We need a plug-in starter unit, a "bucket", for our motor control centres. One unit feeds one three-phase motor and holds a fused disconnect switch, a contactor and overload protection. Plant electricians want to add or swap a feeder without rewiring the cabinet, and one person has to lift it: 8 kg at most, without door and main fuses. Count on 3,000 a year at a middle price. It runs at 240 V, 60 Hz, for motors up to 7.5 hp (22 A), in a cabinet at up to 40 °C, on a bus good for 10 kA.

The compartment is fixed: 400 mm wide and 290 high inside. Three vertical bars, 6.35 thick, stand at 50.8 centres, with an earth bar 137 right of the middle one. Earth must make first and break last. An 8 mm pin, 8 mm high, stands up from the floor in line with the middle bar, 48.5 in front of the bars' front edges; use it to hold the unit in. The door's handle turns 90° clockwise for on. It picks up a 12 mm pin and, opposite, a dimple, both 16.5 from its axis, on a face 193.5 in front of the bars. That axis is 135 left of the middle bar and 143 above the floor. Main fuses are class H, 30 A, 250 V; leads are AWG10.

The switch must snap over instead of following a slow hand, at 3.5 N m or less. People must be able to padlock the unit (7 mm shackle) with its live contacts at least 8 mm off the bus. The contactor has to pull in at 85% voltage. After an overload the motor mustn't restart by itself; reset is from the front. Keep 9.5 mm of air between bare metal of different phases, and give us at least 14 terminals for outside wires. We do sheet metal, machining, moulding and coil winding; foundries, forges, extruders, platers, spring makers and toolmakers are close by.

---

## What the motor and the bus ask for

The motor draws 22 A. I size the power path for 27 A, so AWG10 leads (5.3 mm²) are the smallest wire in it. On the way to its lead, the stab's copper is nowhere under 10 × 1.2 = 12 mm². A 10 kA fault hits the leads ahead of the fuses hardest, so these are tied to two moulded braces behind the back plate.

Three movements need sizing: plugging onto the bus, throwing the switch, and closing the contactor at 204 V.

## Choices that shape the bucket

| Question | Taken | Alternative, and why it loses |
|---|---|---|
| Arrangement | Switch left, starter right: 141 + 162 = 303 mm of the 400 | One above the other: 172 + 101 = 273 of 290 high, which leaves 17 mm for floor, latch and wire bends |
| Plugging in | Cam lever on the floor pin, 43° swing | M8 screw: 20 mm of travel at 1.25 pitch is 16 turns, with a tool |
| Switch pole | Two breaks of 9.5 mm, stroke 16.5 | One break of 19 mm: with 7 mm of engagement the stroke grows to 26 |
| Contactor pole | Bridge with two gaps of 3.5 mm, armature travel 5 | One gap of 7 mm: travel 8.5 with the same 1.5 wipe, plus a flexible lead |
| Overload | Heater and bimetal in each pole | Electronics: current sensors, a supply and a board, where strip metal needs no supply |

The starter stands on a 76 mm platform. The terminal strip sits below it.

## Onto the bus, and locked off it

With the lever in the middle, the cam's slot takes the floor pin. Its mouth is 24 wide, so a lever 5° out (7.5 mm at the 86 mm rim) still finds the pin. Swung right, the cam draws the bucket in by 8. Swung left, it pushes it out by 12.

The home ramp falls 10 mm over 19.5°, or 29.4 mm per radian. A hand giving 60 N at 115 mm therefore pulls 60 × 115 / 29.4 ≈ 235 N before friction. Whether that seats all four stabs isn't shown yet: their insertion force has to be worked out. Both cam tracks end in a 2° dwell, so the load does not turn the lever back.

Locked out, the live stabs' lips stand almost 10 mm from the bars. The padlock goes through an 8 mm hole beside the lever. The earth stab reaches 6 mm further than the others, so it makes first and breaks last.

## A switch that leaves the hand behind

The handle's disc has 26° of slack on the shaft, and the crank turns the other 64°. A toggle spring (2 mm wire, 8 coils, about 15 N/mm) is compressed 14.5 mm at dead centre, which gives about 220 N. The torque peaks some 25° earlier: 164 N × 15 mm ≈ 2.5 N m, or an estimated 2.9 with friction.

The crank drives a crossbar with three forked blades. On closing, a slow hand can bring the blades to 3.5 mm from the jaws. The spring then throws the last 20° within the slack. On opening, the crank strikes the crossbar 13° past dead centre, through a polyurethane cushion, and two rubber buffers stop the bar.

## Contactor and coil

The coil has 2,600 turns on an 18 × 14 mm leg: 240 / (4.44 × 60 × 2,600 × 0.000252) ≈ 1.38 T. Each bridge has its own spring, 5 N at touch and 8 N closed. Steel horseshoes round the breaks draw the arc off the tips. The middle pole is ground 0.15 short so that the armature lets go.

At 85% voltage I estimate 36 N of pull as the contacts touch, against 29 N of springs. In proportion, that is the tightest point of the stroke.

## Overload without a surprise restart

Each heater hangs in a pit beside a bimetal, whose toe holds down a sprung rocker. When the toe bends off, the rocker opens the coil circuit, and its heel then bars the toe's way back. The reset plunger holds the circuit open while it is pressed, so nobody can hold a faulty motor on. A second bimetal, laid the other way round, offsets most of the cabinet's warmth. A slider with 1.2 mm of travel each way calibrates each pole.

## Materials and processes at 3,000 a year

Pieces used many times per bucket earn dies: 12 jaws make 36,000 a year. Several flat pieces used once are laser cut.

| Pieces | Material | Process, and what it asks |
|---|---|---|
| Chassis, platform, brackets | steel DC01, 1.5 | Laser cut or punched, bent, painted; threads in drawn collars |
| Latch lever, crank | structural steel S355 | Laser cut; the crank's shaft hole broached |
| Switch, contactor and relay bodies, fuse block | bakelite | Compression moulded, 0.6° draft; brass inserts for machine screws that thread into them |
| Stab block, lead braces, crossbar | BMC | Compression moulded; crossbar round its blades |
| Stabs | copper CuCr1Zr | Stamped, tinned; spring steel backs the fingers when hot |
| Blades, straps, main contacts | copper ETP | Stamped |
| Main contact tips | silver contact AgSnO2 | Sintered, brazed on |
| Jaws, fuse clips | phosphor bronze | Stamped, finished on a multi-slide |
| Lugs, terminal barrels | brass C360 | Sawn from bar, drilled, tapped |
| Magnet, armature | electrical steel M400-50A | Stacked, riveted, pole faces ground |
| Bobbin, plungers, rockers | PBT-GF30 V0 | Injection moulded |
| 16 terminal sections | PA6 V0 | Injection moulded, 48,000 a year |
| Heaters | copper-nickel alloy CuNi44 | Stamped, folded to a hairpin |
| Bimetals, compensators | bimetal strip steel | Stamped |
| Pit liners | mica sheet | Die cut |
| Shaft | free-cutting steel 11SMnPb30 | Turned, flats milled, ground |
| Line shield | phenolic laminate | Routed, so no charred edge bridges the poles |

Screws, nuts, inserts, spring and dowel pins, washers, rivets, grommets, crimp terminals, control fuse and wire are bought. Most screws that the switch or contactor shakes carry a locking patch or a lock washer.

## Order of assembly

1. Weld and paint the chassis. Rivet in lever and keeper; fit platform, brackets, stabs and braces.
2. Build the switch from its base upward: line straps, crossbar, crank with toggle, cover, links and clips, disc. Screw it to the back plate.
3. Mount control fuse and terminal strip.
4. Build the starter on its plate: contactor, auxiliaries, then the closed relay from the right, then heaters. Screw it to the platform.
5. Wire, test insulation and tripping, and fit the line shield last.

## Check against the brief

The model that follows doesn't have the switch's new slack, the new layout of the relay's control strips, a stop for the coil terminal's crimp eye or the second control fuse yet. All of this holds up its release.

| Target | Verdict |
|---|---|
| 400 × 290 compartment | Met: 356 wide, 260 high at the sheet metal |
| 8 kg | Met by estimate: 7 kg; weigh the first unit |
| Swap without rewiring the cabinet | Met by layout: four stabs plug onto the bus, though their insertion force is still to be worked out; only the feeder's own outside wires are unscrewed from the strip |
| Bus, floor pin, door handle | Met: built to the given sizes |
| Earth first and last | Met: 6 mm ahead |
| Live contacts 8 mm off, padlocked | Met: almost 10 mm; 8 mm hole |
| Handle 3.5 N m | 2.9 N m by estimate as laid out now; to be worked out again with the new slack |
| Snap action | Missed on opening, where the slack does not cover the whole throw; on closing it does. To be tested once changed |
| Pull-in at 85% | To be tested |
| 22 A motor at 40 °C | To be tested: estimated trip at 25.6 A |
| No self-restart, front reset | Met: the heel blocks the toe |
| 10 kA | To be tested |
| 9.5 mm of air between phases | Missed at the relay's control strips (about 7), and at the coil terminal if its crimp eye turns (8.75; 10 as drawn); at least 10.6 between terminal screws, 11.5 between contactor lugs |
| 14 terminals | Met: 16 |
| Middle price | Not costed; pieces and labour must be priced at 3,000 a year before release |

**Opening.** If someone holds the handle rigid just past dead centre, the slack lets the crank drive the bar only about 7 mm, which is the blades' engagement. The rest depends on the bar's momentum and on the hand giving way. Slack and spring anchor must be laid out anew, so that the slack covers the crank's whole turn past dead centre (now 64 − 20 = 44°); closing gap, handle torque and the crank's run before it strikes the crossbar on opening then have to be worked out again.

**Motor terminals.** The three motor leads use neighbouring ways. Their screw heads are 6.3 mm apart in plan and sunk only 1.25 mm in their wells. Way 8, on L2 between control ways fed from L3, is hardly better. Every section therefore has fins 3 mm high beside its screws. The way over them rises and falls 4.25 mm, so it is at least √(6.3² + 8.5²) = 10.6 mm, and no way is lost.

**Coil terminal.** Round the housing's plain corner, the coil terminal that leads to L2 would be only about 8 mm from the third pole's load contact. A moulded rib, 2.5 mm high, makes the way round 3.1 + 7.4 = 10.5 mm. The crimp eye on the terminal clears the contact by 10 as drawn, but only its screw's grip keeps it from turning: 10° nearer, its barrel is only 16 − 2 − 5.25 = 8.75 mm away. The terminal must get a stop that holds the eye at its angle.

**Relay strips.** The relay's outgoing control strip, on L2 as well, is about 8 mm from the first pole's load contact round the relay body's corner. A rib there is not enough. Under the body the strips end 1.1 mm from the edge of its joint with the base, and through this joint they are only about 1.1 + 5.9 = 7 mm from the load contacts of the first and third poles. Strips and joint must be laid out anew, so that both the way round and the way through are at least 9.5 mm.

**Control circuit.** Only one control leg has its own small fuse. The other relies on its 30 A main fuse, which is coarse protection for AWG16 wire. It must get its own 2 A fuse too, for which a place has to be found.

**Heaters.** A stalled motor takes them to an estimated 570 °C. That is more than manganin stands, so they are CuNi44, which is good for about 600 °C. A margin of 30 °C on an estimate doesn't prove that they last, so their life and the liners need a bench test.

**Service.** The coil's leads are soldered, so changing a coil needs an iron.

design.py (build123d, millimetres) builds the pieces and their assembly, and ends with product, the parts list, where each made piece names the folder of its shop programs. Its other words: bodies: what moves as one, the first standing still; joins: how the copies of a body hold; joints: a tree, each at 0 in the pose drawn; after: joints that move first; holds_by: the pair that keeps a setting, or hand, or load; stops: copies that meet at the end of a range; loops: pins that close a linkage; followers: pushed along until they touch; springs: their two ends; order: each copy with the way it comes from, and how far; show: about six seconds of the product at work; along: threaded on before the wire is fixed; pushed: stays until it is moved on; bends: pressed aside as the other moves; part_of: the larger machine; limbs: a latch, tab or flap that bends as part of its piece; yearly: how many are made in a year; spec: the ratings, loads, sizes and flows of such a product; drives: what moves each axis; tools: tool points with their payload; harnesses: wires and cables with their ends, holds and runs, cut to length. Part 1 of 5:

FILE: design.py
"""Motor control centre bucket, 12 in: 30 A fusible switch and Size 1 starter, without door and main fuses."""

from math import atan2, cos, degrees, dist, hypot, radians, sin, sqrt, tan

from build123d import *


# Chassis: the back plate's face is y = 0
SHEET = 1.5
WIDTH, HEIGHT = 356, 260
FRONT = -166
REAR = 20
FLOOR = 10.5
LEFT, RIGHT = -WIDTH / 2, WIDTH / 2
SIDE_LIP, SIDE_LIP_FROM, SIDE_FOOT = 10, 17, 19
FLOOR_SLOTS, FLOOR_SLOT = [(x, -149) for x in (-148, -62, 102, 170)], (11, 7.5)
FLOOR_ROWS, FLOOR_HOLE_D = (-117, -17), 5
FLOOR_HOLES = [(x, y) for x in (-110, 149.5) for y in FLOOR_ROWS]
FOOT_HOLES = [(-169, y) for y in FLOOR_ROWS]
BACK_HOLES, SPARE_HOLE_D = [(12, 83.5), (69.5, 56), (-7.5, 21.5), (-6, 100)], 4
PAN_DEPTH = 17
COLLAR = 1.3  # height of drawn and tapped collars

# Holes and fits
RIVET_HOLE, CLINCH_HOLE, DRIVER_HOLE = 2.1, 4.2, 10
M2_CLOSE, M2_5_CLOSE, M3_CLOSE, M3_FREE, M4_CLOSE, M4_FREE, M5_CLOSE, M5_LOOSE = 2.2, 2.7, 3.2, 3.4, 4.3, 4.5, 5.3, 5.8  # ISO 273
DRAFT = 0.6
PRESS, STAMPED_PRESS = 0.04, 0.09  # interference on machined and on stamped faces
SLIP = 0.1  # play of the seats that are cemented or shut

# Latch
LATCH_X, PIVOT_Y, LATCH_SWING = 23, -69, 21.5
NOTCH_HALF, NOTCH_DEPTH = 53, 10
LEGEND_Y, LEGEND_HALF, LEGEND_TOP, LEGEND_R = -160, 47, 34.5, 12
LEGEND_PLATE, LEGEND_CORNERS, LEGEND_AT = (89, 18), (3, 9), (LATCH_X + 1.5, 22)
LEVER_LENGTH, LEVER_WIDTH, LEVER_T, LEVER_Z = 118, 17, 2.5, 4.2
TAB_AT, TAB_FOOT, TAB_HEIGHT, TAB_T = 115.5, 13, 22, 3
# On a cabinet pin of 8 the cam draws the bucket 8 onto the bus, or pushes it 12 further off; a dwell holds it at each end
CAM_HOME, CAM_ENTRY, CAM_OUT, CAM_RIM, CAM_SLOT, CAM_SPREAD, CAM_DWELL = 54, 62, 74, 86, 8.6, 35, 2
CAM_MOUTH, CAM_THROAT = 24, 70  # the flare turns a lever that is set up to 5 degrees off
CAM_LEAD, CAM_LAG = 2, 4.5  # the home ramp starts this far out and the other this many degrees late, so that the pin passes between them
PIVOT_D, PIVOT_HEAD, LEVER_HUB_R = 8, (14, 2), 13
RIVET_TAIL, SET_HEAD = 6, (9, 2)  # of the three pins that are riveted over
KEEPER_Z, KEEPER_FRONT, KEEPER_LEGS = 1.5, -94.5, (-52, -32)
KEEPER_RIVETS, KEEPER_RIVET_D = [(x, y) for x in (-43, 43) for y in (-46.5, -37.5)], 3
PADLOCK_AT, PADLOCK_D, EAR_R = (-29, -107), 8, 14.5

# Stabs, for bus bars 6.35 thick
STAB_Z, STAB_BOLTS = 62, [(x, y) for x in (-23.5, 23.5) for y in (-19, 19)]
STAB_POLES = (50.8, 0, -50.8)
STAB_T, STAB_SEAT, STAB_SCREWS = 1.2, 12, [(0, y) for y in (-15.5, 15.5)]
STAB_HALF, STAB_FINGER = 8, [(8, STAB_T / 2), (3.25, 26), (5.3, 30)]  # the finger's root, waist and lip
STAB_NECK, STAB_TOE, STAB_TAIL, STAB_TAIL_HALF, STAB_WELD = 5, -20.5, (10.5, 30), 7.5, (0, 25, 3.6)
BUS_DEPTH = 6  # how far a bar passes the waists at home; locked out, it stands 10 clear of the lips
BACKING_W, BACKING_T, BACKING_LEG = 10, 0.6, [(10.8, -0.3), (4.5, 23), (6.5, 26.5)]
STAB_BASE, SHROUD, SHROUD_HALF, SHROUD_WALL, STAB_BLOCK_HALF, STAB_BLOCK_Y = 10, 44, 14.5, 3.2, 68, (-26, 34)
EARTH_AT, EARTH_SCREW, EARTH_AHEAD = (160, 175), (115, 190), 6  # the earth stab makes first and breaks last
EARTH_HALF, EARTH_LEG, EARTH_FOOT, EARTH_WINDOW, EARTH_TOP = 14.5, 26, 14, (17, BACKING_W + 1), STAB_SEAT + EARTH_AHEAD
GROMMET_X, GROMMET_Z, GROMMET_HOLE = -18, 252, 9.5  # X from each pole
BRACES_AT, BRACE_SCREW, BRACE_FOOT, BRACE_TOP = [(-32, 155), (-77, 200)], 72, 5, 12
BRACE_SEATS, BRACE_FORK, BRACE_POST = (-47.5, 0, 47.5), 8, (6, 5)

# Switch: X from the middle pole, Y up from the shaft, Z out from the back plate
SWITCH_X, SWITCH_Z = -90, 143
FUSE_PITCH = 44.5
POLES = (-FUSE_PITCH, 0, FUSE_PITCH)
BETWEEN_POLES = (-FUSE_PITCH / 2, FUSE_PITCH / 2)
SHAFT_X = BETWEEN_POLES[0]
BODY_X, BODY_Y, SKIRT_X, SKIRT_Y, LINE_END = (-80, 61), (-53, 71), (-69, 50), -65, 95
SWITCH_FLOOR, SWITCH_FOOT, SWITCH_RIM = 3, 4, 42
SWITCH_TOP, PAD_TOP = 46, 52
SWITCH_FEET = [(-74.5, -59.5), (55.5, -59.5), (-60.5, 89), (28.5, 89)]
COVER_BOSSES, BOSS_FOOT, BOSS_SEAT = [(-71, -30), (52, -30)], 32, 25
SHIELD_X, SHIELD_Y, SHIELD_T, SHIELD_SCREWS = (-77, 62), (49, 107), 1.6, [(-72.5, 57.5), (56.5, 57.5)]
LINK_SCREW_Y, BARRIER_FOOT = 53.2, 57
COVER_SCREWS = [(p + 14, LINK_SCREW_Y) for p in POLES[:2]]
LEDGE_X, ROOM_Y, WALL = (-66, 54), -36, 3
LINE_CORE_X, LOAD_CORE_X, STEP_CORE_X, STEP_CORE_TOP = (-5.5, 8.5), (-7, 16.5), (-22, -11), 21  # from a pole
STEPS = [((-25, -10), -39, (SWITCH_RIM, 34)), ((-20, -10.5), -49, (34, 24))]  # beside each load terminal: x from the pole, upper end, z
CROSS_RIBS, CROSS_RIB_END, POLE_RIBS, RIB_W = (21, 48), 58, (13.5, 17), 1.5
LOAD_RECESS, LINE_RECESS, RECESS_HOLE = ((-17, -10.5), (-40, -22)), ((-8, 11.5), (37, 46)), (8, 41.5)
BLADE_X, BLADE_T, BLADE_Z = -16, 2.5, (13, 37.5)
WINDOW_W, WINDOW_Y = 11.5, (26.5, 46)
JAW_Y, JAW_T, JAW_WAIST, JAW_LIP, SWITCH_GAP, STROKE = (58, 66), 0.6, (1.15, 13.5), (2.2, 15.7), 9.5, 16.5
BLADE_Y, BLADE_BEVEL, BLADE_WEDGE = (22.5, JAW_Y[0] - SWITCH_GAP), 1, 15
SPLITTER_Y, SPLITTER_HALF, SPLITTER_T, SPLITTER_Z = (51.4, 54.4), 6, 1.2, (6, 21)
TANG = 3  # how deep an arc plate is cemented into its slot
CROSSBAR_X, CROSSBAR_Y, YOKE_X, YOKE_END = (-74.8, 36.5), (20.5, 30.5), (-63.8, -39), -33
CROSSBAR_Z, YOKE_HEIGHT, YOKE_WINDOW = (SWITCH_FLOOR + 0.1, SWITCH_RIM - 0.3), 11, (-57.6, -46)
CUSHION_SIDE, CUSHION_END, CUSHION_R, CUSHION_FLOOR = 1.3, 5, 3, 4.5
GUIDE_W, GUIDE_TOP, GUIDE_PLAY, WINDOW_PLAY = 3, 9, 0.15, 0.25
GUIDES = (YOKE_X[0] - GUIDE_PLAY - GUIDE_W / 2, YOKE_X[1] + GUIDE_PLAY + GUIDE_W / 2)
BUFFER, BUFFER_T, BUFFER_X, BUFFER_Z, BUFFER_SEAT = (10, 16), 6, (-69.8, 31), 19, (5.7, 14.7)
CLIP_Y, CLIP_T, CLIP_ENDS, CLIP_STOP, CLIP_EAR = (65, 24), 0.8, (-7, 3.8), 6.2, (3.4, 2)
CLIP_LIP_HALF, CLIP_LIP_ROOT, CLIP_GRIP = 3.2, -4.4, 0.3
FUSE_D, FUSE_AXIS = 14.3, 13  # class H, 250 V 30 A
STRAP_SCREW_Y, LOAD_LUG_Y, PROBE_Y = -21.5, -60.5, 89.5
STRAP_HALF, STRAP_END, STRAP_JOG, CLIP_PAD = 6, -33, (-14, -11), 6.5
TERMINAL_HALF, TERMINAL_END, KERB, JAW_STRAP_HALF = 8.5, -15.5, 1.4, 4.5
SPARE_CLIP_Y, CLIP_KEY, CLIP_KEY_D = (9.5, -40.5), 5, 2.2  # places of the lower clip for longer fuses
LINE_LUG, LINE_SEAT, LINE_SCREW = (3, 88), 20, (-6.5, 76.5)
BAR = 1.5  # thickness of all copper straps
LUG_W, LUG_L, LUG_H, TONGUE = 12.5, 11, 11.5, 9.5
LUG_MOUTH, LUG_ROOF, LUG_R, LUG_THREAD = 8.2, 6, 0.8, 8
LUG_DIMPLES, LUG_DIMPLE = [(x, y) for x in (-4.4, 4.4) for y in (-4.1, 4.1)], (1.2, 0.3)
LUG_WIRE, LUG_SCREW_L = 3.7, 10  # the wire's height above the tongue's underside
CRIMP_T, CRIMP_END, CRIMP_ASIDE, EYE_T, EYE_END = 1.2, 12, 1.8, 0.6, 11
# The disc turns freely on the shaft for part of its throw, so past dead centre the spring makes whatever the hand does. On opening this slack is still too short.
# The anchor lies off the middle of the crank's swing: on opening the crank runs 13 degrees past centre before it strikes the crossbar
THROW, LOST_MOTION, ANCHOR_ANGLE = 90, 26, -12
CRANK_THROW, CRANK_R, CRANK_HUB_R, TOGGLE_R, ANCHOR = THROW - LOST_MOTION, 32, 10, 24, 63
CRANK_Z, CRANK_HALF, DRIVE_PIN_D, TOGGLE_PIN_D, ANCHOR_D = (12, 17), 6, 6, 5.8, 4
CRANK_STOP, CRANK_STOP_R, OVERRUN = (12, 18), 17, 5  # the stop at off stands this many degrees beyond, which leaves the flight to the buffers
DRIVE_REACH = CRANK_R * sin(radians(CRANK_THROW / 2)) + DRIVE_PIN_D / 2 + WINDOW_PLAY
DRIVE_WINDOW = (-DRIVE_REACH, DRIVE_REACH - STROKE)
ROD_Z, ROD_T, ROD_SHOULDER, ROD_SLOT, ROD_END = 23, 2, 7, (36.5, 53), 56
ANCHOR_Z, ANCHOR_BOSS_D, ANCHOR_FUNNEL = (4, 13.5), 11, (33, 36)
TOGGLE_COLLAR, TOGGLE_TOP, GROOVE_D, GROOVE_Z = 9, 27.5, 4, (25.2, 25.95)
TOGGLE_AT, ANCHOR_AT = ((SHAFT_X + r * cos(radians(turn)), r * sin(radians(turn))) for r, turn in ((TOGGLE_R, CRANK_THROW / 2), (ANCHOR, ANCHOR_ANGLE)))
ROD_ANGLE = degrees(atan2(ANCHOR_AT[1] - TOGGLE_AT[1], ANCHOR_AT[0] - TOGGLE_AT[0]))
TOGGLE_WASHER = (9, 15, 1.5)  # seats the spring against the anchor pin
TOGGLE_FITTED = dist(TOGGLE_AT, ANCHOR_AT) - ROD_SHOULDER - ANCHOR_D / 2 - TOGGLE_WASHER[2]
SHAFT_D, SHAFT_Z, JOURNAL_D, SHAFT_FLATS = 12, (4, 150), 8, 9
HUB_PIN_Z, HUB_PIN_D, HUB_PIN_L, HUB_FLOOR, SHAFT_PLAY, SLEEVE_D = 139, 5, 20, SHAFT_Z[1] + 0.55, 0.2, 16
BUSH_D, BUSH_TOP, HUB_Z, HUB_FLATS, HUB_SPIGOT, HUB_CENTRE = 24, 58, 128, 17, 14, 3
DISC_D, DISC_Z, DISC_T = 54, 158, 2
PIN_R, PIN_ANGLE, PIN_D = 16.5, 232, 12
PIN_PROFILE = [(PIN_D / 2, 0), (PIN_D / 2, 2), (4, 5), (4, 14), (PIN_D / 2, 17), (PIN_D / 2, 21), (0.5, 27)]
HUB_PIN_ANGLE = PIN_ANGLE - 180 - THROW / 2
HUB_SLOT = (HUB_FLATS * tan(radians(LOST_MOTION / 2)) + (HUB_PIN_D + SLIP) / cos(radians(LOST_MOTION / 2)), HUB_PIN_D + 0.6)
DIMPLE_FLOOR, DIMPLE_DEPTH, DIMPLE_HOLE = 9.2, 2.5, 5

# Starter: X and Y from the middle of the contactor, Z out from the starter plate
STARTER_X, STARTER_Z = 68, 194.5
PLATFORM_X, PLATFORM_Z, PLATFORM_H = (-16.5, 148), (142.5, 246.5), 76
PLATFORM_FOOT = 17
PLATFORM_SCREWS = [(x, z) for x in (PLATFORM_X[0] + 11, PLATFORM_X[1] - 11) for z in (170, 225)]
PLATE_X, PLATE_HALF, PLATE_SCREWS = (-79.5, 74), 50, [(-74, 12), (69.5, -41), (69.5, 45)]
PHASE = 24
PHASES = (-PHASE, 0, PHASE)
SIDES = (1, -1)
TIE_BOLTS = [(15, 41), (-15, -41)]
PILLAR_X, PILLAR_END = (10.3, 20.5), 46.5  # under the ears that the tie bolts pull on
CASE_X, CASE_Y, BASE_X, SHELF_X, SHELF_Y = 34, 34.5, -60.2, -53, 50.5
BASE_TOP, SHELF_TOP, DECK, HOUSING_TOP, FRAME_TOP, COVER_TOP = 19, 27, (42.5, 45.5), 74.5, 81.5, 92.5
COVER_BEVEL, CLIP_SEAT, CLIP_WALL, COVER_CLIP_T = 6.5, 86, 32.2, 0.3
BASE_HALF, APRON, COIL_POST, EAR_HALF = 36, (-44.5, 30, 24), (-30, 4.5), (20.5, 47)
CLIP_HOOK, CLIP_BOW = 2.5, 0.7  # the clip's back bows toward the wall as it opens
CLIP_RIDGE, CLIP_RAMP, CLIP_LEAD = (1.2, 0.3), 1, 40  # the ramp meets the rising nose at 30 degrees
HOOK_KERB, HOOK_ROOM = (33.7, 35.5), 1.2  # a groove keeps the opened clip's hook in place
COVER_CLIP_HALF, COVER_CLIP_LIP, COVER_NOTCH = 5, (7.25, 28.6), (8.5, 28.2)
RATING_X, RATING_HALF, RATING_MARGIN, RATING_SINK, LABEL_T, TAG_T = (11, 26), 26, 0.6, 0.4, 0.5, 0.8
CHAMBER_HALF, POLE_ROOM_HALF, COIL_ROOM_HALF = (22, 8), (31.4, 10.5), (30.5, 31)
BASE_CORE_X, SIDE_CORE, BASE_CORE_TOP = (-48.5, -25), ((20, 31), (35, 47)), 15
CARRIER_X, CARRIER_Y, CARRIER_Z, YOKE_TOP = 9.5, 47.4, (2.5, 13.5), 25.5
CARRIER_SCREWS, CARRIER_SEAT = [(0, s * PHASE / 2) for s in SIDES], 9.5
POST_Y, POST_HALF, POST_TOP, POST_RIB = 42.6, 7.9, 91.5, (3.2, 36.2)
POST_BORE_X, POST_BORE_D, POST_DIMPLES = 3.3, 5.5, (38.5, 45.5)
PULL, WIPE = 5, 1.5
TIP_X, TIP_D, TIP_T, CONTACT_END, CONTACT_W = 15, 6.4, 1, 11, 10.5
BRIDGE_Z, BRIDGE_WAIST, BRIDGE_DROP, SPRING_SEAT = CARRIER_Z[1] - BAR, 7, 2, 4.5
RETURN_Y, RETURN_PEG, ARM_Y, ARM_TOP, CHAMBER_FLOOR = 31, (4, 2.5), 35.5, 11.5, 6
QUENCHER_X, QUENCHER_HALF, QUENCHER_T, QUENCHER_TOP, QUENCHER_TANG = (12, 21), 7, 1, 16, 4
CONTACTOR_LUG_X, LINE_SCREW_X, LOAD_SCREW_X = -67, -54.5, 27.5
FEED_TAB, FEED_Z, FEED_RISER, FEED_HEEL = (4.8, 6.5), 14.5, -61, LINE_SCREW_X + 4  # push-on tab 4.8 x 0.8, IEC 61210
FEED_ROOT = FEED_RISER - 3
PEG_X, PEG_D, PEG_H = LINE_SCREW_X + 7.5, 3.5, 0.8
STACK, STACK_PLAY, CORE_Y, CORE_LEG, CORE_WINDOW, CORE_BACK = 14, 0.15, 26.5, 9, 17.5, 9
ARMATURE_TOP, ARMATURE_PIN_Z, ARMATURE_PIN_D, MAGNET_TOP, PAD_T, PAD_ROOM = 46.5, 30, 3, 86.5, 4, 3
MAGNET_RIVETS, ARMATURE_RIVETS = [(y, 83.5) for y in (-21, 0, 21)], [(y, ARMATURE_PIN_Z) for y in (-21, 21)]
POLE_FACE, RESIDUAL_GAP = ARMATURE_TOP + PULL, 0.15  # the middle leg is ground short so that the armature lets go
RING_Y, RING_W, RING_T = 20, 1.5, 1.5
BOBBIN_HALF, BOBBIN_R, BOBBIN_WALL, BOBBIN_ROOT, BOBBIN_Z = 17.2, 5, 1.5, 0.8, (DECK[1], MAGNET_TOP - CORE_BACK)
BOBBIN_SEAT, BOBBIN_KERB = BOBBIN_HALF + 0.25, 1.2
WINDING_HALF, WINDING_R, WRAP_T = (14.9, 16.9), 7.9, 0.3
WINDING_Z = (BOBBIN_Z[0] + BOBBIN_WALL, BOBBIN_Z[1] - BOBBIN_WALL)
VOLTS, COIL_TURNS, COIL_WIRE = 240, 2600, 0.224
COIL_SCREWS = [(-46.5, 30.5, 45.5), (26.5, 40, 59.5)]
COIL_PIN, COIL_PIN_HEAD, COIL_PIN_SHANK = (9, 1.7), (4, 1), (2, 4)  # along and aside from a coil screw
COIL_LEAD = (7, 1.7)  # along and above a coil terminal
COIL_PINS = [Pos(COIL_SCREWS[0][0] + COIL_PIN[0], s * (COIL_SCREWS[0][1] + COIL_PIN[1]), COIL_SCREWS[0][2]) for s in SIDES]
LEAD_HOLE = (-CASE_X, COIL_SCREWS[0][1] - 2.5, COIL_SCREWS[0][2] + COIL_LEAD[1])

# Auxiliary contacts, in the starter's frame
AUX_Y, AUX_CASE, AUX_FACE, BARRIER_T, BARRIER_END = 41.5, 11.5, 4.25, 1.5, -75
AUX_HEAD_X, AUX_STEP, AUX_END, HOLDING_END = (-50, -30), (-59.7, 78.5), -66, -72.5
AUX_FIX, AUX_SCREW, AUX_RIB_L, AUX_RIB_W = (-25.5, 43, 66.5), (-68, -0.7, 69), 4.5, 3.5
AUX_KEYS, AUX_KEY = (-48.5, -34), (3, 6, 2)  # two keys hold a case square on its shelf
AUX_CORING = [((-53, -47), (66, 76)), ((-37, -31), (29.5, 36))]
AUX_WALL, AUX_BACK, AUX_NOTCH, AUX_STRIP, AUX_T, AUX_TAG = (-52, -50.3), -30.5, 1.5, 8, 1, -57.5
AUX_TERMINAL_Z, AUX_FRONT_TAB_Z, AUX_CONTACT_Z, AUX_CEILING = 38.5, 48, 62, 72
AUX_TAB, AUX_TAB_Y, AUX_TAB_PITCH = (2.8, 7), 1.2, 5.2  # twin push-on tabs 2.8 x 0.8, IEC 61210, set off from the barrier
AUX_X, AUX_ROD_D, AUX_STEM_D, AUX_SPIGOT, AUX_COLLAR_D = -41.5, 4, 3, (2.2, 4), 5.5
AUX_TIP_X, AUX_TIP_D, AUX_TIP_T, AUX_SPACE, AUX_BRIDGE_HALF, AUX_FITTED = 6.2, 3, 0.5, 4.2, 8, 9
AUX_BRIDGE_TOP = AUX_CONTACT_Z - 2 * AUX_TIP_T - (PULL - WIPE)
AUX_SPRING_Z = (AUX_BRIDGE_TOP - AUX_T - AUX_FITTED, AUX_CEILING - AUX_FITTED)
AUX_POST_D, AUX_RIVET_D, AUX_RIVETS = 6.5, 3, [(-56.5, 74.5), (-34.5, 72), (-47.5, 32)]
AUX_GROOVE, HOLDING_GROOVE = (AUX_END + 3, 3.4), (AUX_SCREW[0], AUX_POST_D)

# Overload relay, in the starter's frame; bay sizes are from each phase's middle line
RELAY_X, RELAY_Y, RELAY_WING = (37.5, 66.5, 78), (-34, 38, 41.5), (36, 54)
RELAY_FLOOR, RELAY_WAIST, RELAY_SEAT, TOWER_TOP, FIN_TOP, FIN_END = 14.5, 50, 62, 72, 77.5, 81
TOWER_Y, FIN_Y = (5.5, 15.5), (-10, -6.2)
RELAY_SCREWS, CLOSING_SCREW, CLOSING_SEAT = [(59, -27), (59, 21)], (59, -3), 7.5
DOWELS, DOWEL_D, DOWEL_L, DOWEL_LEAD, DOWEL_PLAY = [(52.5, y) for _, y in RELAY_SCREWS], 4.5, 12, 2, 0.2
HEATER_X, HEATER_PIT, HEATER_T, HEATER_HALF, TERMINAL_CORNER = (48.7, 70), (54.2, 63.5), 0.8, 4.2, 2.4
HEATER_LEGS, HEATER_BOTTOM, HEATER_R, PIT_FLOOR, LINER_T, RELAY_CORE_TOP = (59, 62), 27, 0.65, 24, 0.5, 44
RELAY_LUG, RELAY_LUG_W, RELAY_LUG_H, RELAY_WIRE, RELAY_WIRE_HOLE = (71, 9.7), 8, 9, 3.5, 4.5
TAP_FACE, TAP_Z = RELAY_X[2] + BAR, 57
BUTTON_X, BUTTON_Y, BUTTON_Z = (35.7, 45.7), (2, 12), (82, 93.5)
SLIDER_X = (50.5, 64.8)  # it ends short of the live lug over its whole travel
SLIDER_HALF, SLIDER_T, SLIDER_SCREW_X, SLIDER_Y, SLIDER_TRAVEL = 3.5, 1, 61, 0.6, 1.2  # the travel holds each way
SLIDER_TICKS = [SLIDER_X[0] + 2.2 + 1.3 * k for k in range(4)]

# Trip mechanism of each pole; Y from the plunger's middle plane
TRIP_Y, PLUNGER_X, PLUNGER_W, PLUNGER_T, PLUNGER_TOP = 9, 42, 4, 3, 90
STEM_W, PLUNGER_ARM, FINGER_X, FINGER_R = 2.5, (27.8, 32.5), 52.8, 1.2
STEM_ROOT = (3.4, 1.2)  # its corners grip the trip spring's end coil
ROCKER_X, ROCKER_T, ROCKER_HALF, ROCKER_PLAY, HEEL, TRUNNION_D, TRUNNION_HALF = 48, 2.6, 3.5, 0.2, (6.5, 3), 2.4, 6
CHEEK_HALF, CHEEK_H = (2.7, 7.5), 1.25
TRIP_SWING, OVERSWING, RESET_TRAVEL, RESET_PAST = 20, 10, 3, 0.7
LATCH_FACE = RELAY_FLOOR + ROCKER_T / 2
BIMETAL_X, BIMETAL_T, BIMETAL_HALF, BIMETAL_CATCH, BIMETAL_BEND = 55.8, 0.8, 3, 1, 2.4
BIMETAL_ARM, BIMETAL_HEAD, COMPENSATOR_T = (PIT_FLOOR + 1, PIT_FLOOR + 6), (53, 57), 1
COMPENSATOR_X, FLUE_X = BIMETAL_X - COMPENSATOR_T, (52.9, 61.5)
HEEL_R = hypot(BIMETAL_X + BIMETAL_CATCH - ROCKER_X, ROCKER_T / 2)
TRIP_GAP, TRIP_STRIP_T, TRIP_STRIP_HALF, INLET_Y, OUTLET_Y = 8.4, 0.8, 3, 46, -38.5
TRIP_LINK_SCREWS = [(PLUNGER_X, p + TRIP_Y + PHASE / 2) for p in PHASES[:2]]
TRIP_BED = RELAY_FLOOR - TRIP_STRIP_T
TRIP_BRIDGE_TOP = TRIP_BED - 2 * AUX_TIP_T
TRIP_WELL = TRIP_BRIDGE_TOP - AUX_T - AUX_FITTED

# Control fuse 6.35 x 31.8
HOLDER_X, HOLDER_Z, HOLDER_H = 102.5, 132, 66.5
BRACKET_X, BRACKET_Y, BRACKET_CORNER, BRACKET_HOLE = (-85.5, 27.5), (-4.5, 13.5, 29.5), 10.5, (-61, 0)
HOLDER_HALF, INSULATOR_Y, HOLDER_STOP, HOLDER_FENCE = (27, 5.5), (-12, 11), (16.5, 17.9), (3.9, 5.3)
HOLDER_SHEET, HOLDER_SEAT, HOLDER_TOP, HOLDER_CLIP, HOLDER_SCREW = 1.5, 5, 8, 12.5, 22.5
HOLDER_PEG, HOLDER_PEG_D, HOLDER_PEG_HOLE, HOLDER_INSERT = (14, 0), 5, 5.5, (5.3, 4.8)  # the insert's length and thread depth
SMALL_FUSE_D, SMALL_FUSE_L, SMALL_FUSE_AXIS, SMALL_CLIP_T = 6.35, 31.8, 5.5, 0.4

# Terminal strip: like sections, every second one turned round
STRIP_X, STRIP_Z, STRIP_H = 153, 79, 56
WAYS, WAY_PITCH = 16, 6.9
WAY_X, WAY_HEAD, WAY_SCREWS, WAY_POCKETS, WAY_TOP = (-18, 9.6), 4.4, (-13.7, 5.8), [(-8.1, -3.5), (-2.1, 2.1)], 29
BARREL_X, BARREL_W, BARREL_Z, BARREL_AXIS, BARREL_BORE = (-17, 9), 4.8, (16, 23.5), 18.5, 3.6  # takes 6 mm2 or fine-stranded AWG10
BARREL_LEAD = 0.3
WAY_FIN, WAY_FIN_H, WAY_FIN_END = (2.4, 3.2), 3, 3.5  # the fins leave the marker strip free
TUNNEL_W, TUNNEL_Z, TUNNEL_R, WAY_CORE = BARREL_W + SLIP, (BARREL_Z[0] - SLIP / 2, BARREL_Z[1] + SLIP / 2), 0.5, 4
WAY_SCREW_L, WAY_SCREW_HOME = 7, BARREL_AXIS - BARREL_BORE / 2 + 0.05
TWIN_WAYS = (6, 8)  # each takes a twin ferrule for 2 x 1.5 mm2, 2.6 across
# How far its wires lift the left screw of a way; the other screws are run down on the floor
WIRED_WAYS = {**dict.fromkeys((1, *range(5, 14)), 0.5), **dict.fromkeys((*TWIN_WAYS, 14, 15, 16), 2)}
RAIL_W, RAIL_HALF, RAIL_FLOOR, RAIL_LIP, RAIL_TOP = 19, 63, 2, 5, 6.5
RAIL_SLOT, RAIL_MOUTH, RAIL_PLAY = 7.7, 5.7, 0.2
WAY_FOOT = (RAIL_FLOOR + RAIL_PLAY, RAIL_LIP - RAIL_PLAY / 2)
RAIL_SCREW = WAYS * WAY_PITCH / 2 + 3.5  # the screws' heads are the sections' end stops
STRIP_FIXINGS = [(3, -40), (3, 40)]

# M5 screws with toothed washers hold and earth the platform and the terminal bracket, each by 3.5 threads in a tapped collar
BONDING_SCREWS, TOOTHED_WASHER = PLATFORM_SCREWS + [(STRIP_X + x, STRIP_Z + y) for x, y in STRIP_FIXINGS], (M5_CLOSE, 10, 0.6)

# Tapped collars of the back plate: place and thread
FRONT_COLLARS = [((LATCH_X + x, STAB_Z + y), 5) for x, y in STAB_BOLTS] + [(EARTH_SCREW, 4)]
REAR_COLLARS = [((SWITCH_X + x, SWITCH_Z + y), 4) for x, y in SWITCH_FEET] + [((x + s * BRACE_SCREW, z), 4) for x, z in BRACES_AT for s in SIDES]

# Coil springs: outer diameter, wire, active coils, free length, fitted length
TOGGLE_SPRING = (13, 2, 8, 43, TOGGLE_FITTED)  # 73 N as it is fitted at off, 220 N at dead centre
CONTACT_SPRING = (6, 0.6, 4, 10.5, BRIDGE_Z - SPRING_SEAT)
RETURN_SPRING = (5.5, 0.5, 12, 22, DECK[0] - YOKE_TOP)
TRIP_SPRING = (5.2, 0.4, 9, 22, PLUNGER_ARM[0] - LATCH_FACE)
AUX_SPRING = (4.5, 0.35, 5, 12, AUX_FITTED)

# Brass inserts, moulded in, take the screws of the thermoset pieces; each has half its diameter of wall all round
INSERT_SIZES = {2: (3.2, 4, 3.3), 2.5: (3.8, 5.5, 4.8), 3: (4.2, 4, 4), 4: (5.5, 7, 6), 5: (6.5, 8.5, 7.5)}  # by thread: diameter, length, depth of the thread
INSERT_BOSS = 2 * INSERT_SIZES[4][0] + 0.2
UPRIGHT, HANGING = 0, 180
INSERTS = {  # thread, mouth, turn
    "Stab block": [(4, (p, y, STAB_SEAT), UPRIGHT) for p in STAB_POLES for _, y in STAB_SCREWS],
    "Switch base": [*[(4, (p + LINE_SCREW[0], LINE_SCREW[1], LINE_SEAT), UPRIGHT) for p in POLES], *[(4, (*at, SWITCH_RIM), UPRIGHT) for at in COVER_SCREWS]],
    "Switch cover": [*[(4, (p, y, PAD_TOP), UPRIGHT) for y in (*CLIP_Y, STRAP_SCREW_Y) for p in POLES],
                     *[(4, (*at, PAD_TOP - SHIELD_T), UPRIGHT) for at in SHIELD_SCREWS], *[(4, (*at, BOSS_FOOT), HANGING) for at in COVER_BOSSES],
                     *[(3, (p + BLADE_X, LINK_SCREW_Y, SWITCH_TOP), UPRIGHT) for p in POLES]],
    "Contactor base": [(4, (x, p, z), UPRIGHT) for x, z in ((LINE_SCREW_X, BASE_TOP - TAG_T), (LOAD_SCREW_X, BASE_TOP)) for p in PHASES],
    "Contactor housing": [*[(3, at, UPRIGHT) for at in COIL_SCREWS], *[(4, (AUX_FIX[0], s * AUX_FIX[1], SHELF_TOP), UPRIGHT) for s in SIDES]],
    "Relay base": [*[(3, (PLUNGER_X, y, TRIP_BED), UPRIGHT) for y in (INLET_Y, OUTLET_Y)], *[(2.5, (*at, TRIP_BED), UPRIGHT) for at in TRIP_LINK_SCREWS]],
    "Relay body": [*[(thread, (x, p, RELAY_SEAT), UPRIGHT) for thread, x in zip((4, 5), HEATER_X) for p in PHASES],
                   *[(2.5, (SLIDER_SCREW_X, p + TRIP_Y + SLIDER_Y, TOWER_TOP), UPRIGHT) for p in PHASES],
                   *[(4, (*at, RELAY_FLOOR), HANGING) for at in [*RELAY_SCREWS, CLOSING_SCREW]]],
    "Fuse block": [(2, (x, 0, HOLDER_TOP), UPRIGHT) for x in (-HOLDER_CLIP, HOLDER_CLIP)],
}
LOCK_WASHER_T = 0.9

SCREW_HEADS = {2: (3.8, 1.3, 0.4), 2.5: (4.5, 1.8, 0.45), 3: (5.5, 2, 0.5), 4: (7, 2.6, 0.7), 5: (8.5, 3.3, 0.8)}  # ISO 1207: head, its height, pitch
ORIGIN, CUT = [(0, 0)], Mode.SUBTRACT
STANDING = (Align.CENTER, Align.CENTER, Align.MIN)


# Features

def span(half, middle=0):
    return middle - half, middle + half


def on_side(side, limits):
    return [side * limit for limit in limits]


def moved(limits, by):
    return [limit + by for limit in limits]


def polar(radius, angle):
    return radius * cos(radians(angle)), radius * sin(radians(angle))


def rise(sketch, z, draft=0, mode=Mode.ADD):
    """Extrudes a sketch from z[0] to z[1], up or down, narrowing by the draft."""
    solid = extrude(sketch, abs(z[1] - z[0]), dir=(0, 0, 1), taper=draft, mode=Mode.PRIVATE).solids()
    add([Pos(Z=z[0]) * (s if z[1] > z[0] else s.mirror(Plane.XY)) for s in solid], mode=mode)


def block(x, y, z, draft=0, mode=Mode.ADD, r=0):
    """A rectangular pad or pocket between the given limits."""
    with BuildSketch() as plan:
        with Locations((sum(x) / 2, sum(y) / 2)):
            sides = abs(x[1] - x[0]), abs(y[1] - y[0])
            RectangleRounded(*sides, r) if r else Rectangle(*sides)
    rise(plan.sketch, z, draft, mode)


def pocket(x, y, z, r=0):
    block(x, y, z, DRAFT, CUT, r)


def boss(places, d, z, draft=0, mode=Mode.ADD):
    """Round pads of diameter d at z[0]."""
    height = abs(z[1] - z[0])
    radii = [d / 2, d / 2 - height * tan(radians(draft))]
    with Locations(*[(x, y, min(z)) for x, y in places]):
        if draft:
            Cone(*(radii if z[1] > z[0] else radii[::-1]), height, align=STANDING, mode=mode)
        else:
            Cylinder(d / 2, height, align=STANDING, mode=mode)


def holes(places, d, z, draft=0):
    boss(places, d, z, draft, CUT)


def cored(places, d, z):
    """Moulded holes that open at z[0] and narrow to d at z[1]."""
    holes(places, d, z[::-1], -DRAFT)


def insert_body(thread, length=None):
    """The outside of an insert, with the groove that anchors it."""
    outer, length = INSERT_SIZES[thread][0], length or INSERT_SIZES[thread][1]
    with BuildPart() as part:
        for d, z in ((outer, (0, 2.5 - length)), (outer - 0.5, (2.5 - length, 1.3 - length)), (outer, (1.3 - length, -length))):
            boss(ORIGIN, d, z)
    return part.part


def insert_bodies(moulding):
    """The room that a moulding leaves for its inserts."""
    return [Pos(*at) * Rot(Y=turn) * insert_body(thread) for thread, at, turn in INSERTS[moulding]]


def cross_hole(at, along, d, length):
    with Locations(Plane(at, z_dir=along)):
        Cylinder(d / 2, length, mode=CUT)


def collars(places, d, z):
    """Drawn and tapped collars in a sheet whose faces are z[0] and z[1]; they stand on z[1]."""
    top = z[1] + (COLLAR if z[1] > z[0] else -COLLAR)
    boss(places, d + SHEET, (z[1], top))
    holes(places, d, (z[0], top))


def bent(axis, limits, path, t=SHEET, r=None):
    """Sheet between two limits on an axis, bent along a middle line of points on the other two. A third number is that bend's inside radius."""
    plane = {"x": Plane.YZ.offset(min(limits)), "y": Plane.XZ.offset(-max(limits)), "z": Plane.XY.offset(min(limits))}[axis]
    points = [Vector(p[:2]) for p in path]
    ways = [(b - a).normalized() for a, b in zip(points, points[1:])]
    normals = [Vector(-w.Y, w.X) for w in ways]
    mitres = [normals[0], *[(a + b) / (1 + a.dot(b)) for a, b in zip(normals, normals[1:])], normals[-1]]
    inside = [p[2] if len(p) > 2 else r or t for p in path[1:-1]]
    with BuildSketch(plane) as section:
        with BuildLine():
            for side in SIDES:
                here, *corners, last = [p + m * side * t / 2 for p, m in zip(points, mitres)]
                for corner, radius, a, b in zip(corners, inside, ways, ways[1:]):
                    setback = (radius + t * (side * a.cross(b).Z < 0)) * tan(radians(a.get_angle(b) / 2))
                    Line(here, corner - a * setback)
                    here = TangentArc(corner - a * setback, corner + b * setback, tangent=a) @ 1
                Line(here, last)
            for end in (0, -1):
                Line(points[end] + mitres[end] * t / 2, points[end] - mitres[end] * t / 2)
        make_face()
    extrude(section.sketch, abs(limits[1] - limits[0]), dir=plane.z_dir)


def push_on_tabs(root, middles, wide, long, z):
    """Flat tabs that point to -X, their corners cut for a lead-in."""
    with BuildSketch() as plan:
        with Locations(*[(root - long / 2, y) for y in middles]):
            Rectangle(long, wide)
        chamfer(plan.vertices().group_by(Axis.X)[0], wide / 6)
    rise(plan.sketch, z)


def both_legs(leg):
    """The middle line of a clip, from that of its right leg."""
    return [(-p[0], *p[1:]) for p in leg[::-1]] + leg


# Chassis

def make_bottom_plate():
    mid, z = FLOOR - SHEET / 2, (FLOOR - SHEET, FLOOR)
    with BuildPart() as part:
        bent("x", (LEFT, RIGHT), [(FRONT + SHEET / 2, 0), (FRONT + SHEET / 2, mid), (REAR - SHEET / 2, mid), (REAR - SHEET / 2, 0)])
        block(span(NOTCH_HALF, LATCH_X), (FRONT, FRONT + NOTCH_DEPTH), (0, FLOOR), mode=CUT)
        block(span(8, LATCH_X), (REAR - 4, REAR), (0, FLOOR), mode=CUT)  # way in for the cabinet's pin
        bent("x", span(LEGEND_HALF, LATCH_X), [(FRONT + NOTCH_DEPTH, mid), (LEGEND_Y + SHEET / 2, mid), (LEGEND_Y + SHEET / 2, LEGEND_TOP)])
        fillet(part.edges().filter_by(Axis.Y).group_by(Axis.Z)[-1], LEGEND_R)
        with BuildSketch() as slots:
            with Locations(*FLOOR_SLOTS):
                SlotOverall(*FLOOR_SLOT, rotation=90)
        rise(slots.sketch, z, mode=CUT)
        holes(FLOOR_HOLES + FOOT_HOLES, FLOOR_HOLE_D, z)
        holes([(LATCH_X + x, PIVOT_Y + y) for x, y in KEEPER_RIVETS], KEEPER_RIVET_D + SLIP, z)
        holes([(LATCH_X, PIVOT_Y)], RIVET_TAIL + SLIP, z)
    return part.part


def make_side_plate():
    mid, flat = LEFT + SHEET / 2, FLOOR + 3 * SHEET
    with BuildPart() as part:
        block((LEFT, LEFT + SHEET), (FRONT + 3 * SHEET, REAR), (flat, HEIGHT))
        bent("y", (FRONT + 1, -2), [(mid, flat), (mid, FLOOR + SHEET / 2), (LEFT + SIDE_FOOT, FLOOR + SHEET / 2)])
        bent("z", (SIDE_LIP_FROM, HEIGHT), [(mid, FRONT + 3 * SHEET), (mid, FRONT + SHEET / 2), (LEFT + SIDE_LIP, FRONT + SHEET / 2)])
        holes(FOOT_HOLES, FLOOR_HOLE_D, (FLOOR, FLOOR + SHEET))
    return part.part


def make_back_plate():
    """A shallow pan, its flanges to the rear. It is bare under the washers of the bonding screws."""
    left, low, corner, mid, z = LEFT + SHEET, FLOOR, 4, -SHEET / 2, (-SHEET, 0)
    with BuildPart() as part:
        bent("y", (low + corner, HEIGHT), [(left - mid, -PAN_DEPTH), (left - mid, mid), (RIGHT + mid, mid), (RIGHT + mid, -PAN_DEPTH)])
        bent("x", (left + corner, RIGHT - corner), [(low + corner, mid), (low - mid, mid), (low - mid, -PAN_DEPTH)])
        holes(BACK_HOLES, SPARE_HOLE_D, z)
        for group, faces in ((FRONT_COLLARS, z), (REAR_COLLARS, z[::-1])):
            for place, thread in group:
                collars([place], thread, faces)
        holes([(SWITCH_X + p + GROMMET_X, GROMMET_Z) for p in POLES], GROMMET_HOLE, z)
        holes(BONDING_SCREWS, M5_LOOSE, z)
        holes([(STARTER_X + x, STARTER_Z + y) for x, y in TIE_BOLTS], DRIVER_HOLE, z)  # the contactor is opened in place through these
    return part.part


def make_platform():
    left, right, low, top = PLATFORM_X[0] + SHEET / 2, PLATFORM_X[1] - SHEET / 2, SHEET / 2, PLATFORM_H - SHEET / 2
    foot, deck = PLATFORM_FOOT, (PLATFORM_H, PLATFORM_H - SHEET)
    with BuildPart() as part:
        bent("y", PLATFORM_Z, [(left + foot, low), (left, low), (left, top), (right, top), (right, low), (right - foot, low)])
        collars(PLATFORM_SCREWS, 5, (0, SHEET))
        collars([(STARTER_X + x, STARTER_Z + y) for x, y in PLATE_SCREWS], 4, deck)
        holes([(STARTER_X + x, STARTER_Z + y) for x, y in TIE_BOLTS + RELAY_SCREWS], DRIVER_HOLE, deck)  # room for screw heads
    return part.part


def make_fuse_bracket():
    edge, step, end = BRACKET_Y
    low, lap = -SHEET / 2, PLATFORM_H - HOLDER_H - 1.5 * SHEET
    with BuildPart() as part:
        bent("x", BRACKET_X, [(edge, low), (step, low), (step, lap), (end, lap)])
        chamfer(part.edges().filter_by(Axis.Z).group_by(Axis.Y)[0].sort_by(Axis.X)[0], BRACKET_CORNER)
        holes([BRACKET_HOLE], SPARE_HOLE_D, (-SHEET, 0))
        holes(ORIGIN, CLINCH_HOLE, (-SHEET, 0))
        holes([HOLDER_PEG], HOLDER_PEG_HOLE, (-SHEET, 0))
        holes([(STARTER_X + x - HOLDER_X, STARTER_Z + y - HOLDER_Z) for x, y in TIE_BOLTS[1:]], 8.5, span(SHEET / 2, lap))  # for a tie bolt's head
    return part.part


def make_terminal_bracket():
    web, toe = -9, 12
    with BuildPart() as part:
        bent("y", span(RAIL_HALF), [(toe, SHEET / 2), (web, SHEET / 2), (web, STRIP_H - SHEET / 2), (toe, STRIP_H - SHEET / 2)])
        collars(STRIP_FIXINGS, 5, (0, SHEET))
        collars([(0, s * RAIL_SCREW) for s in SIDES], 4, (STRIP_H, STRIP_H - SHEET))
    return part.part


# Latch

def make_latch_lever():
    with BuildPart() as part:
        with BuildSketch():
            with BuildLine():  # the cam
                Polyline(polar(CAM_RIM, 90 + CAM_SPREAD), (-LEVER_WIDTH / 2, 0), (-LEVER_WIDTH / 2, -LEVER_LENGTH), (LEVER_WIDTH / 2, -LEVER_LENGTH),
                         (LEVER_WIDTH / 2, 0), polar(CAM_RIM, 90 - CAM_SPREAD))
                CenterArc((0, 0), CAM_RIM, 90 - CAM_SPREAD, 2 * CAM_SPREAD)
            make_face()
            fillet(vertices().group_by(Axis.Y)[0], 1.5)
            Circle(LEVER_HUB_R)
            Circle(PIVOT_D / 2 + 0.15, mode=CUT)
            SlotCenterPoint((0, CAM_RIM), (0, CAM_ENTRY), CAM_SLOT, mode=CUT)
            Polygon(*both_legs([(CAM_SLOT / 2, CAM_THROAT), (CAM_MOUTH / 2, CAM_RIM)]), align=None, mode=CUT)
            home = [(CAM_ENTRY + CAM_LEAD, 0), (CAM_HOME, CAM_DWELL - LATCH_SWING), (CAM_HOME, -LATCH_SWING)]
            out = [(CAM_ENTRY, 0), (CAM_ENTRY, CAM_LAG), (CAM_OUT, LATCH_SWING - CAM_DWELL), (CAM_OUT, LATCH_SWING)]
            for track in (home, out):  # each ramp rises evenly with the turn
                for (r0, a0), (r1, a1) in zip(track, track[1:]):
                    with BuildLine(mode=Mode.PRIVATE) as ramp:
                        ThreePointArc(polar(r0, 90 + a0), polar((r0 + r1) / 2, 90 + (a0 + a1) / 2), polar(r1, 90 + a1))
                    SlotArc(ramp.wire(), CAM_SLOT, mode=CUT)
        extrude(amount=LEVER_T)
    return part.part


def make_finger_tab():
    with BuildPart() as part:
        bent("x", span(LEVER_WIDTH / 2), [(TAB_FOOT, TAB_T / 2), (0, TAB_T / 2), (0, TAB_HEIGHT)], TAB_T)
        fillet(part.edges().filter_by(Axis.Y).group_by(Axis.Z)[-1], 3)
    return part.part


def make_latch_pivot():
    under = FLOOR - SHEET
    with BuildPart() as part:
        boss(ORIGIN, PIVOT_HEAD[0], (LEVER_Z - PIVOT_HEAD[1], LEVER_Z))
        boss(ORIGIN, PIVOT_D, (LEVER_Z, under))
        boss(ORIGIN, RIVET_TAIL, (under, FLOOR))
        boss(ORIGIN, SET_HEAD[0], (FLOOR, FLOOR + SET_HEAD[1]))
        fillet(part.edges().group_by(Axis.Z)[-1], 1)
    return part.part


def make_keeper():
    """A shelf under the lever with the padlock ear; its two legs stop the lever."""
    low, high, half = KEEPER_Z + SHEET / 2, FLOOR - 1.5 * SHEET, NOTCH_HALF - 0.5
    lever_edge = -KEEPER_LEGS[0] * tan(radians(LATCH_SWING)) + LEVER_WIDTH / 2 / cos(radians(LATCH_SWING))
    knee = lever_edge - (LEVER_Z - low) + SHEET / sqrt(2)
    ear_x, ear_y = PADLOCK_AT[0], PADLOCK_AT[1] + 6
    with BuildPart() as part:
        bent("y", KEEPER_LEGS, both_legs([(knee, low), (knee + high - low, high), (half, high)]))
        with BuildSketch() as shelf:
            Polygon(*both_legs([(half, KEEPER_FRONT), (half, KEEPER_LEGS[0] - 3), (knee - 2, KEEPER_LEGS[0] - 3), (knee - 2, KEEPER_LEGS[0])]), align=None)
            SlotCenterPoint((ear_x, KEEPER_FRONT), (ear_x, ear_y), 2 * EAR_R)
            fillet(shelf.vertices().filter_by_position(Axis.Y, *span(0.1, KEEPER_FRONT)), 3)
            with Locations(PADLOCK_AT):
                Circle(PADLOCK_D / 2, mode=CUT)
        rise(shelf.sketch, (KEEPER_Z, KEEPER_Z + SHEET))
        holes(KEEPER_RIVETS, KEEPER_RIVET_D + SLIP, span(SHEET / 2, high))
    return part.part

def make_legend_plate():
    with BuildPart() as part:
        block(*(span(side / 2) for side in LEGEND_PLATE), (0, LABEL_T))
        for end, r in zip((0, -1), LEGEND_CORNERS):
            fillet(part.edges().filter_by(Axis.Z).group_by(Axis.Y)[end], r)
    return part.part


# Stabs

def make_stab_block():
    """Base with a shroud round each stab, and a seat for its spring"""
    (low, high), (foot_x, foot_z) = STAB_BLOCK_Y, REAR_COLLARS[1][0]
    with BuildPart() as part:
        block(span(STAB_BLOCK_HALF), STAB_BLOCK_Y, (0, STAB_BASE), DRAFT, r=3)
        for p in STAB_POLES:
            block(span(SHROUD_HALF, p), (low + 1, high - 1), (STAB_BASE, SHROUD), DRAFT, r=2)
            pocket(span(SHROUD_HALF - SHROUD_WALL, p), (low + 1 + SHROUD_WALL, high), (SHROUD, STAB_SEAT))
            pocket(span(6, p), (low, STAB_TOE), (SHROUD, STAB_SEAT + STAB_FINGER[1][1] - BUS_DEPTH - 1))  # the bus bar's slot
            block(span(STAB_FINGER[0][0] + 1, p), span(BACKING_W / 2 + 0.2), (STAB_SEAT - BACKING_T, STAB_SEAT), mode=CUT)
            for y in (span(STAB_HALF + 2), (STAB_SCREWS[1][1] + 5.5, high - WALL)):  # coring
                pocket(span(SHROUD_HALF - 2.5, p), y, (0, STAB_SEAT - 5), r=2)
        add(insert_bodies("Stab block"), mode=CUT)
        cored([(LATCH_X - foot_x, foot_z - STAB_Z)], 7, (0, 3.2))  # room for a foot screw of the switch
        cored(STAB_BOLTS, 5.5, (STAB_BASE, 0))
    return part.part


def make_stab():
    """Two sprung fingers for a bus bar 6.35 thick, between two screws. The way to the lead is nowhere under 12 mm2"""
    t = STAB_T
    with BuildPart() as part:
        bent("y", span(STAB_HALF), both_legs(STAB_FINGER), t, 1.5 * t)
        block(span(STAB_NECK), (STAB_TOE, STAB_TAIL[1]), (0, t), r=1)
        block(span(STAB_TAIL_HALF), STAB_TAIL, (0, t), r=1)
        holes(STAB_SCREWS, M4_CLOSE, (0, t))
    return part.part


def make_stab_spring():
    """Backs both fingers just under their waists, and keeps their grip when they run hot"""
    with BuildPart() as part:
        bent("y", span(BACKING_W / 2), both_legs(BACKING_LEG), BACKING_T, 6 * BACKING_T)
    return part.part


def make_earth_bracket():
    """Stands the earth stab out beyond the live ones. Its top is bare, and the window seats the stab's spring"""
    low, top, deck = SHEET / 2, EARTH_TOP - SHEET / 2, (EARTH_TOP, EARTH_TOP - SHEET)
    with BuildPart() as part:
        bent("x", span(EARTH_HALF), both_legs([(EARTH_LEG, top), (EARTH_LEG, low), (EARTH_LEG + EARTH_FOOT, low)]))
        block(*(span(side / 2) for side in EARTH_WINDOW), deck, mode=CUT)
        collars(STAB_SCREWS, 4, deck)
    return part.part


def make_lead_brace():
    """Each unfused lead is tied down between two posts of this bridge, against the forces of a short circuit"""
    screws, leg = [(x, 0) for x in span(BRACE_SCREW)], BRACE_SCREW - 6
    with BuildPart() as part:
        block(span(BRACE_SCREW + 7), span(6), (0, BRACE_FOOT), DRAFT, r=3)
        block(span(leg), span(4), (BRACE_FOOT, BRACE_TOP), DRAFT)
        boss([(x, 0) for seat in BRACE_SEATS for x in span(BRACE_FORK, seat)], BRACE_POST[0], (BRACE_TOP, BRACE_TOP + BRACE_POST[1]), DRAFT)
        pocket(span(leg - 6), span(7), (0, BRACE_TOP - 5))
        cored(screws, 6, (0, COLLAR + 0.3))
        cored(screws, M4_FREE, (BRACE_FOOT, 0))
    return part.part


def make_grommet():
    with BuildPart() as part:
        boss(ORIGIN, GROMMET_HOLE, (-SHEET, 0))
        for z in ((0, 1.5), (-SHEET, -SHEET - 1.5)):
            boss(ORIGIN, 13, z, 20)
        holes(ORIGIN, 6.4, (-4, 2))
    return part.part
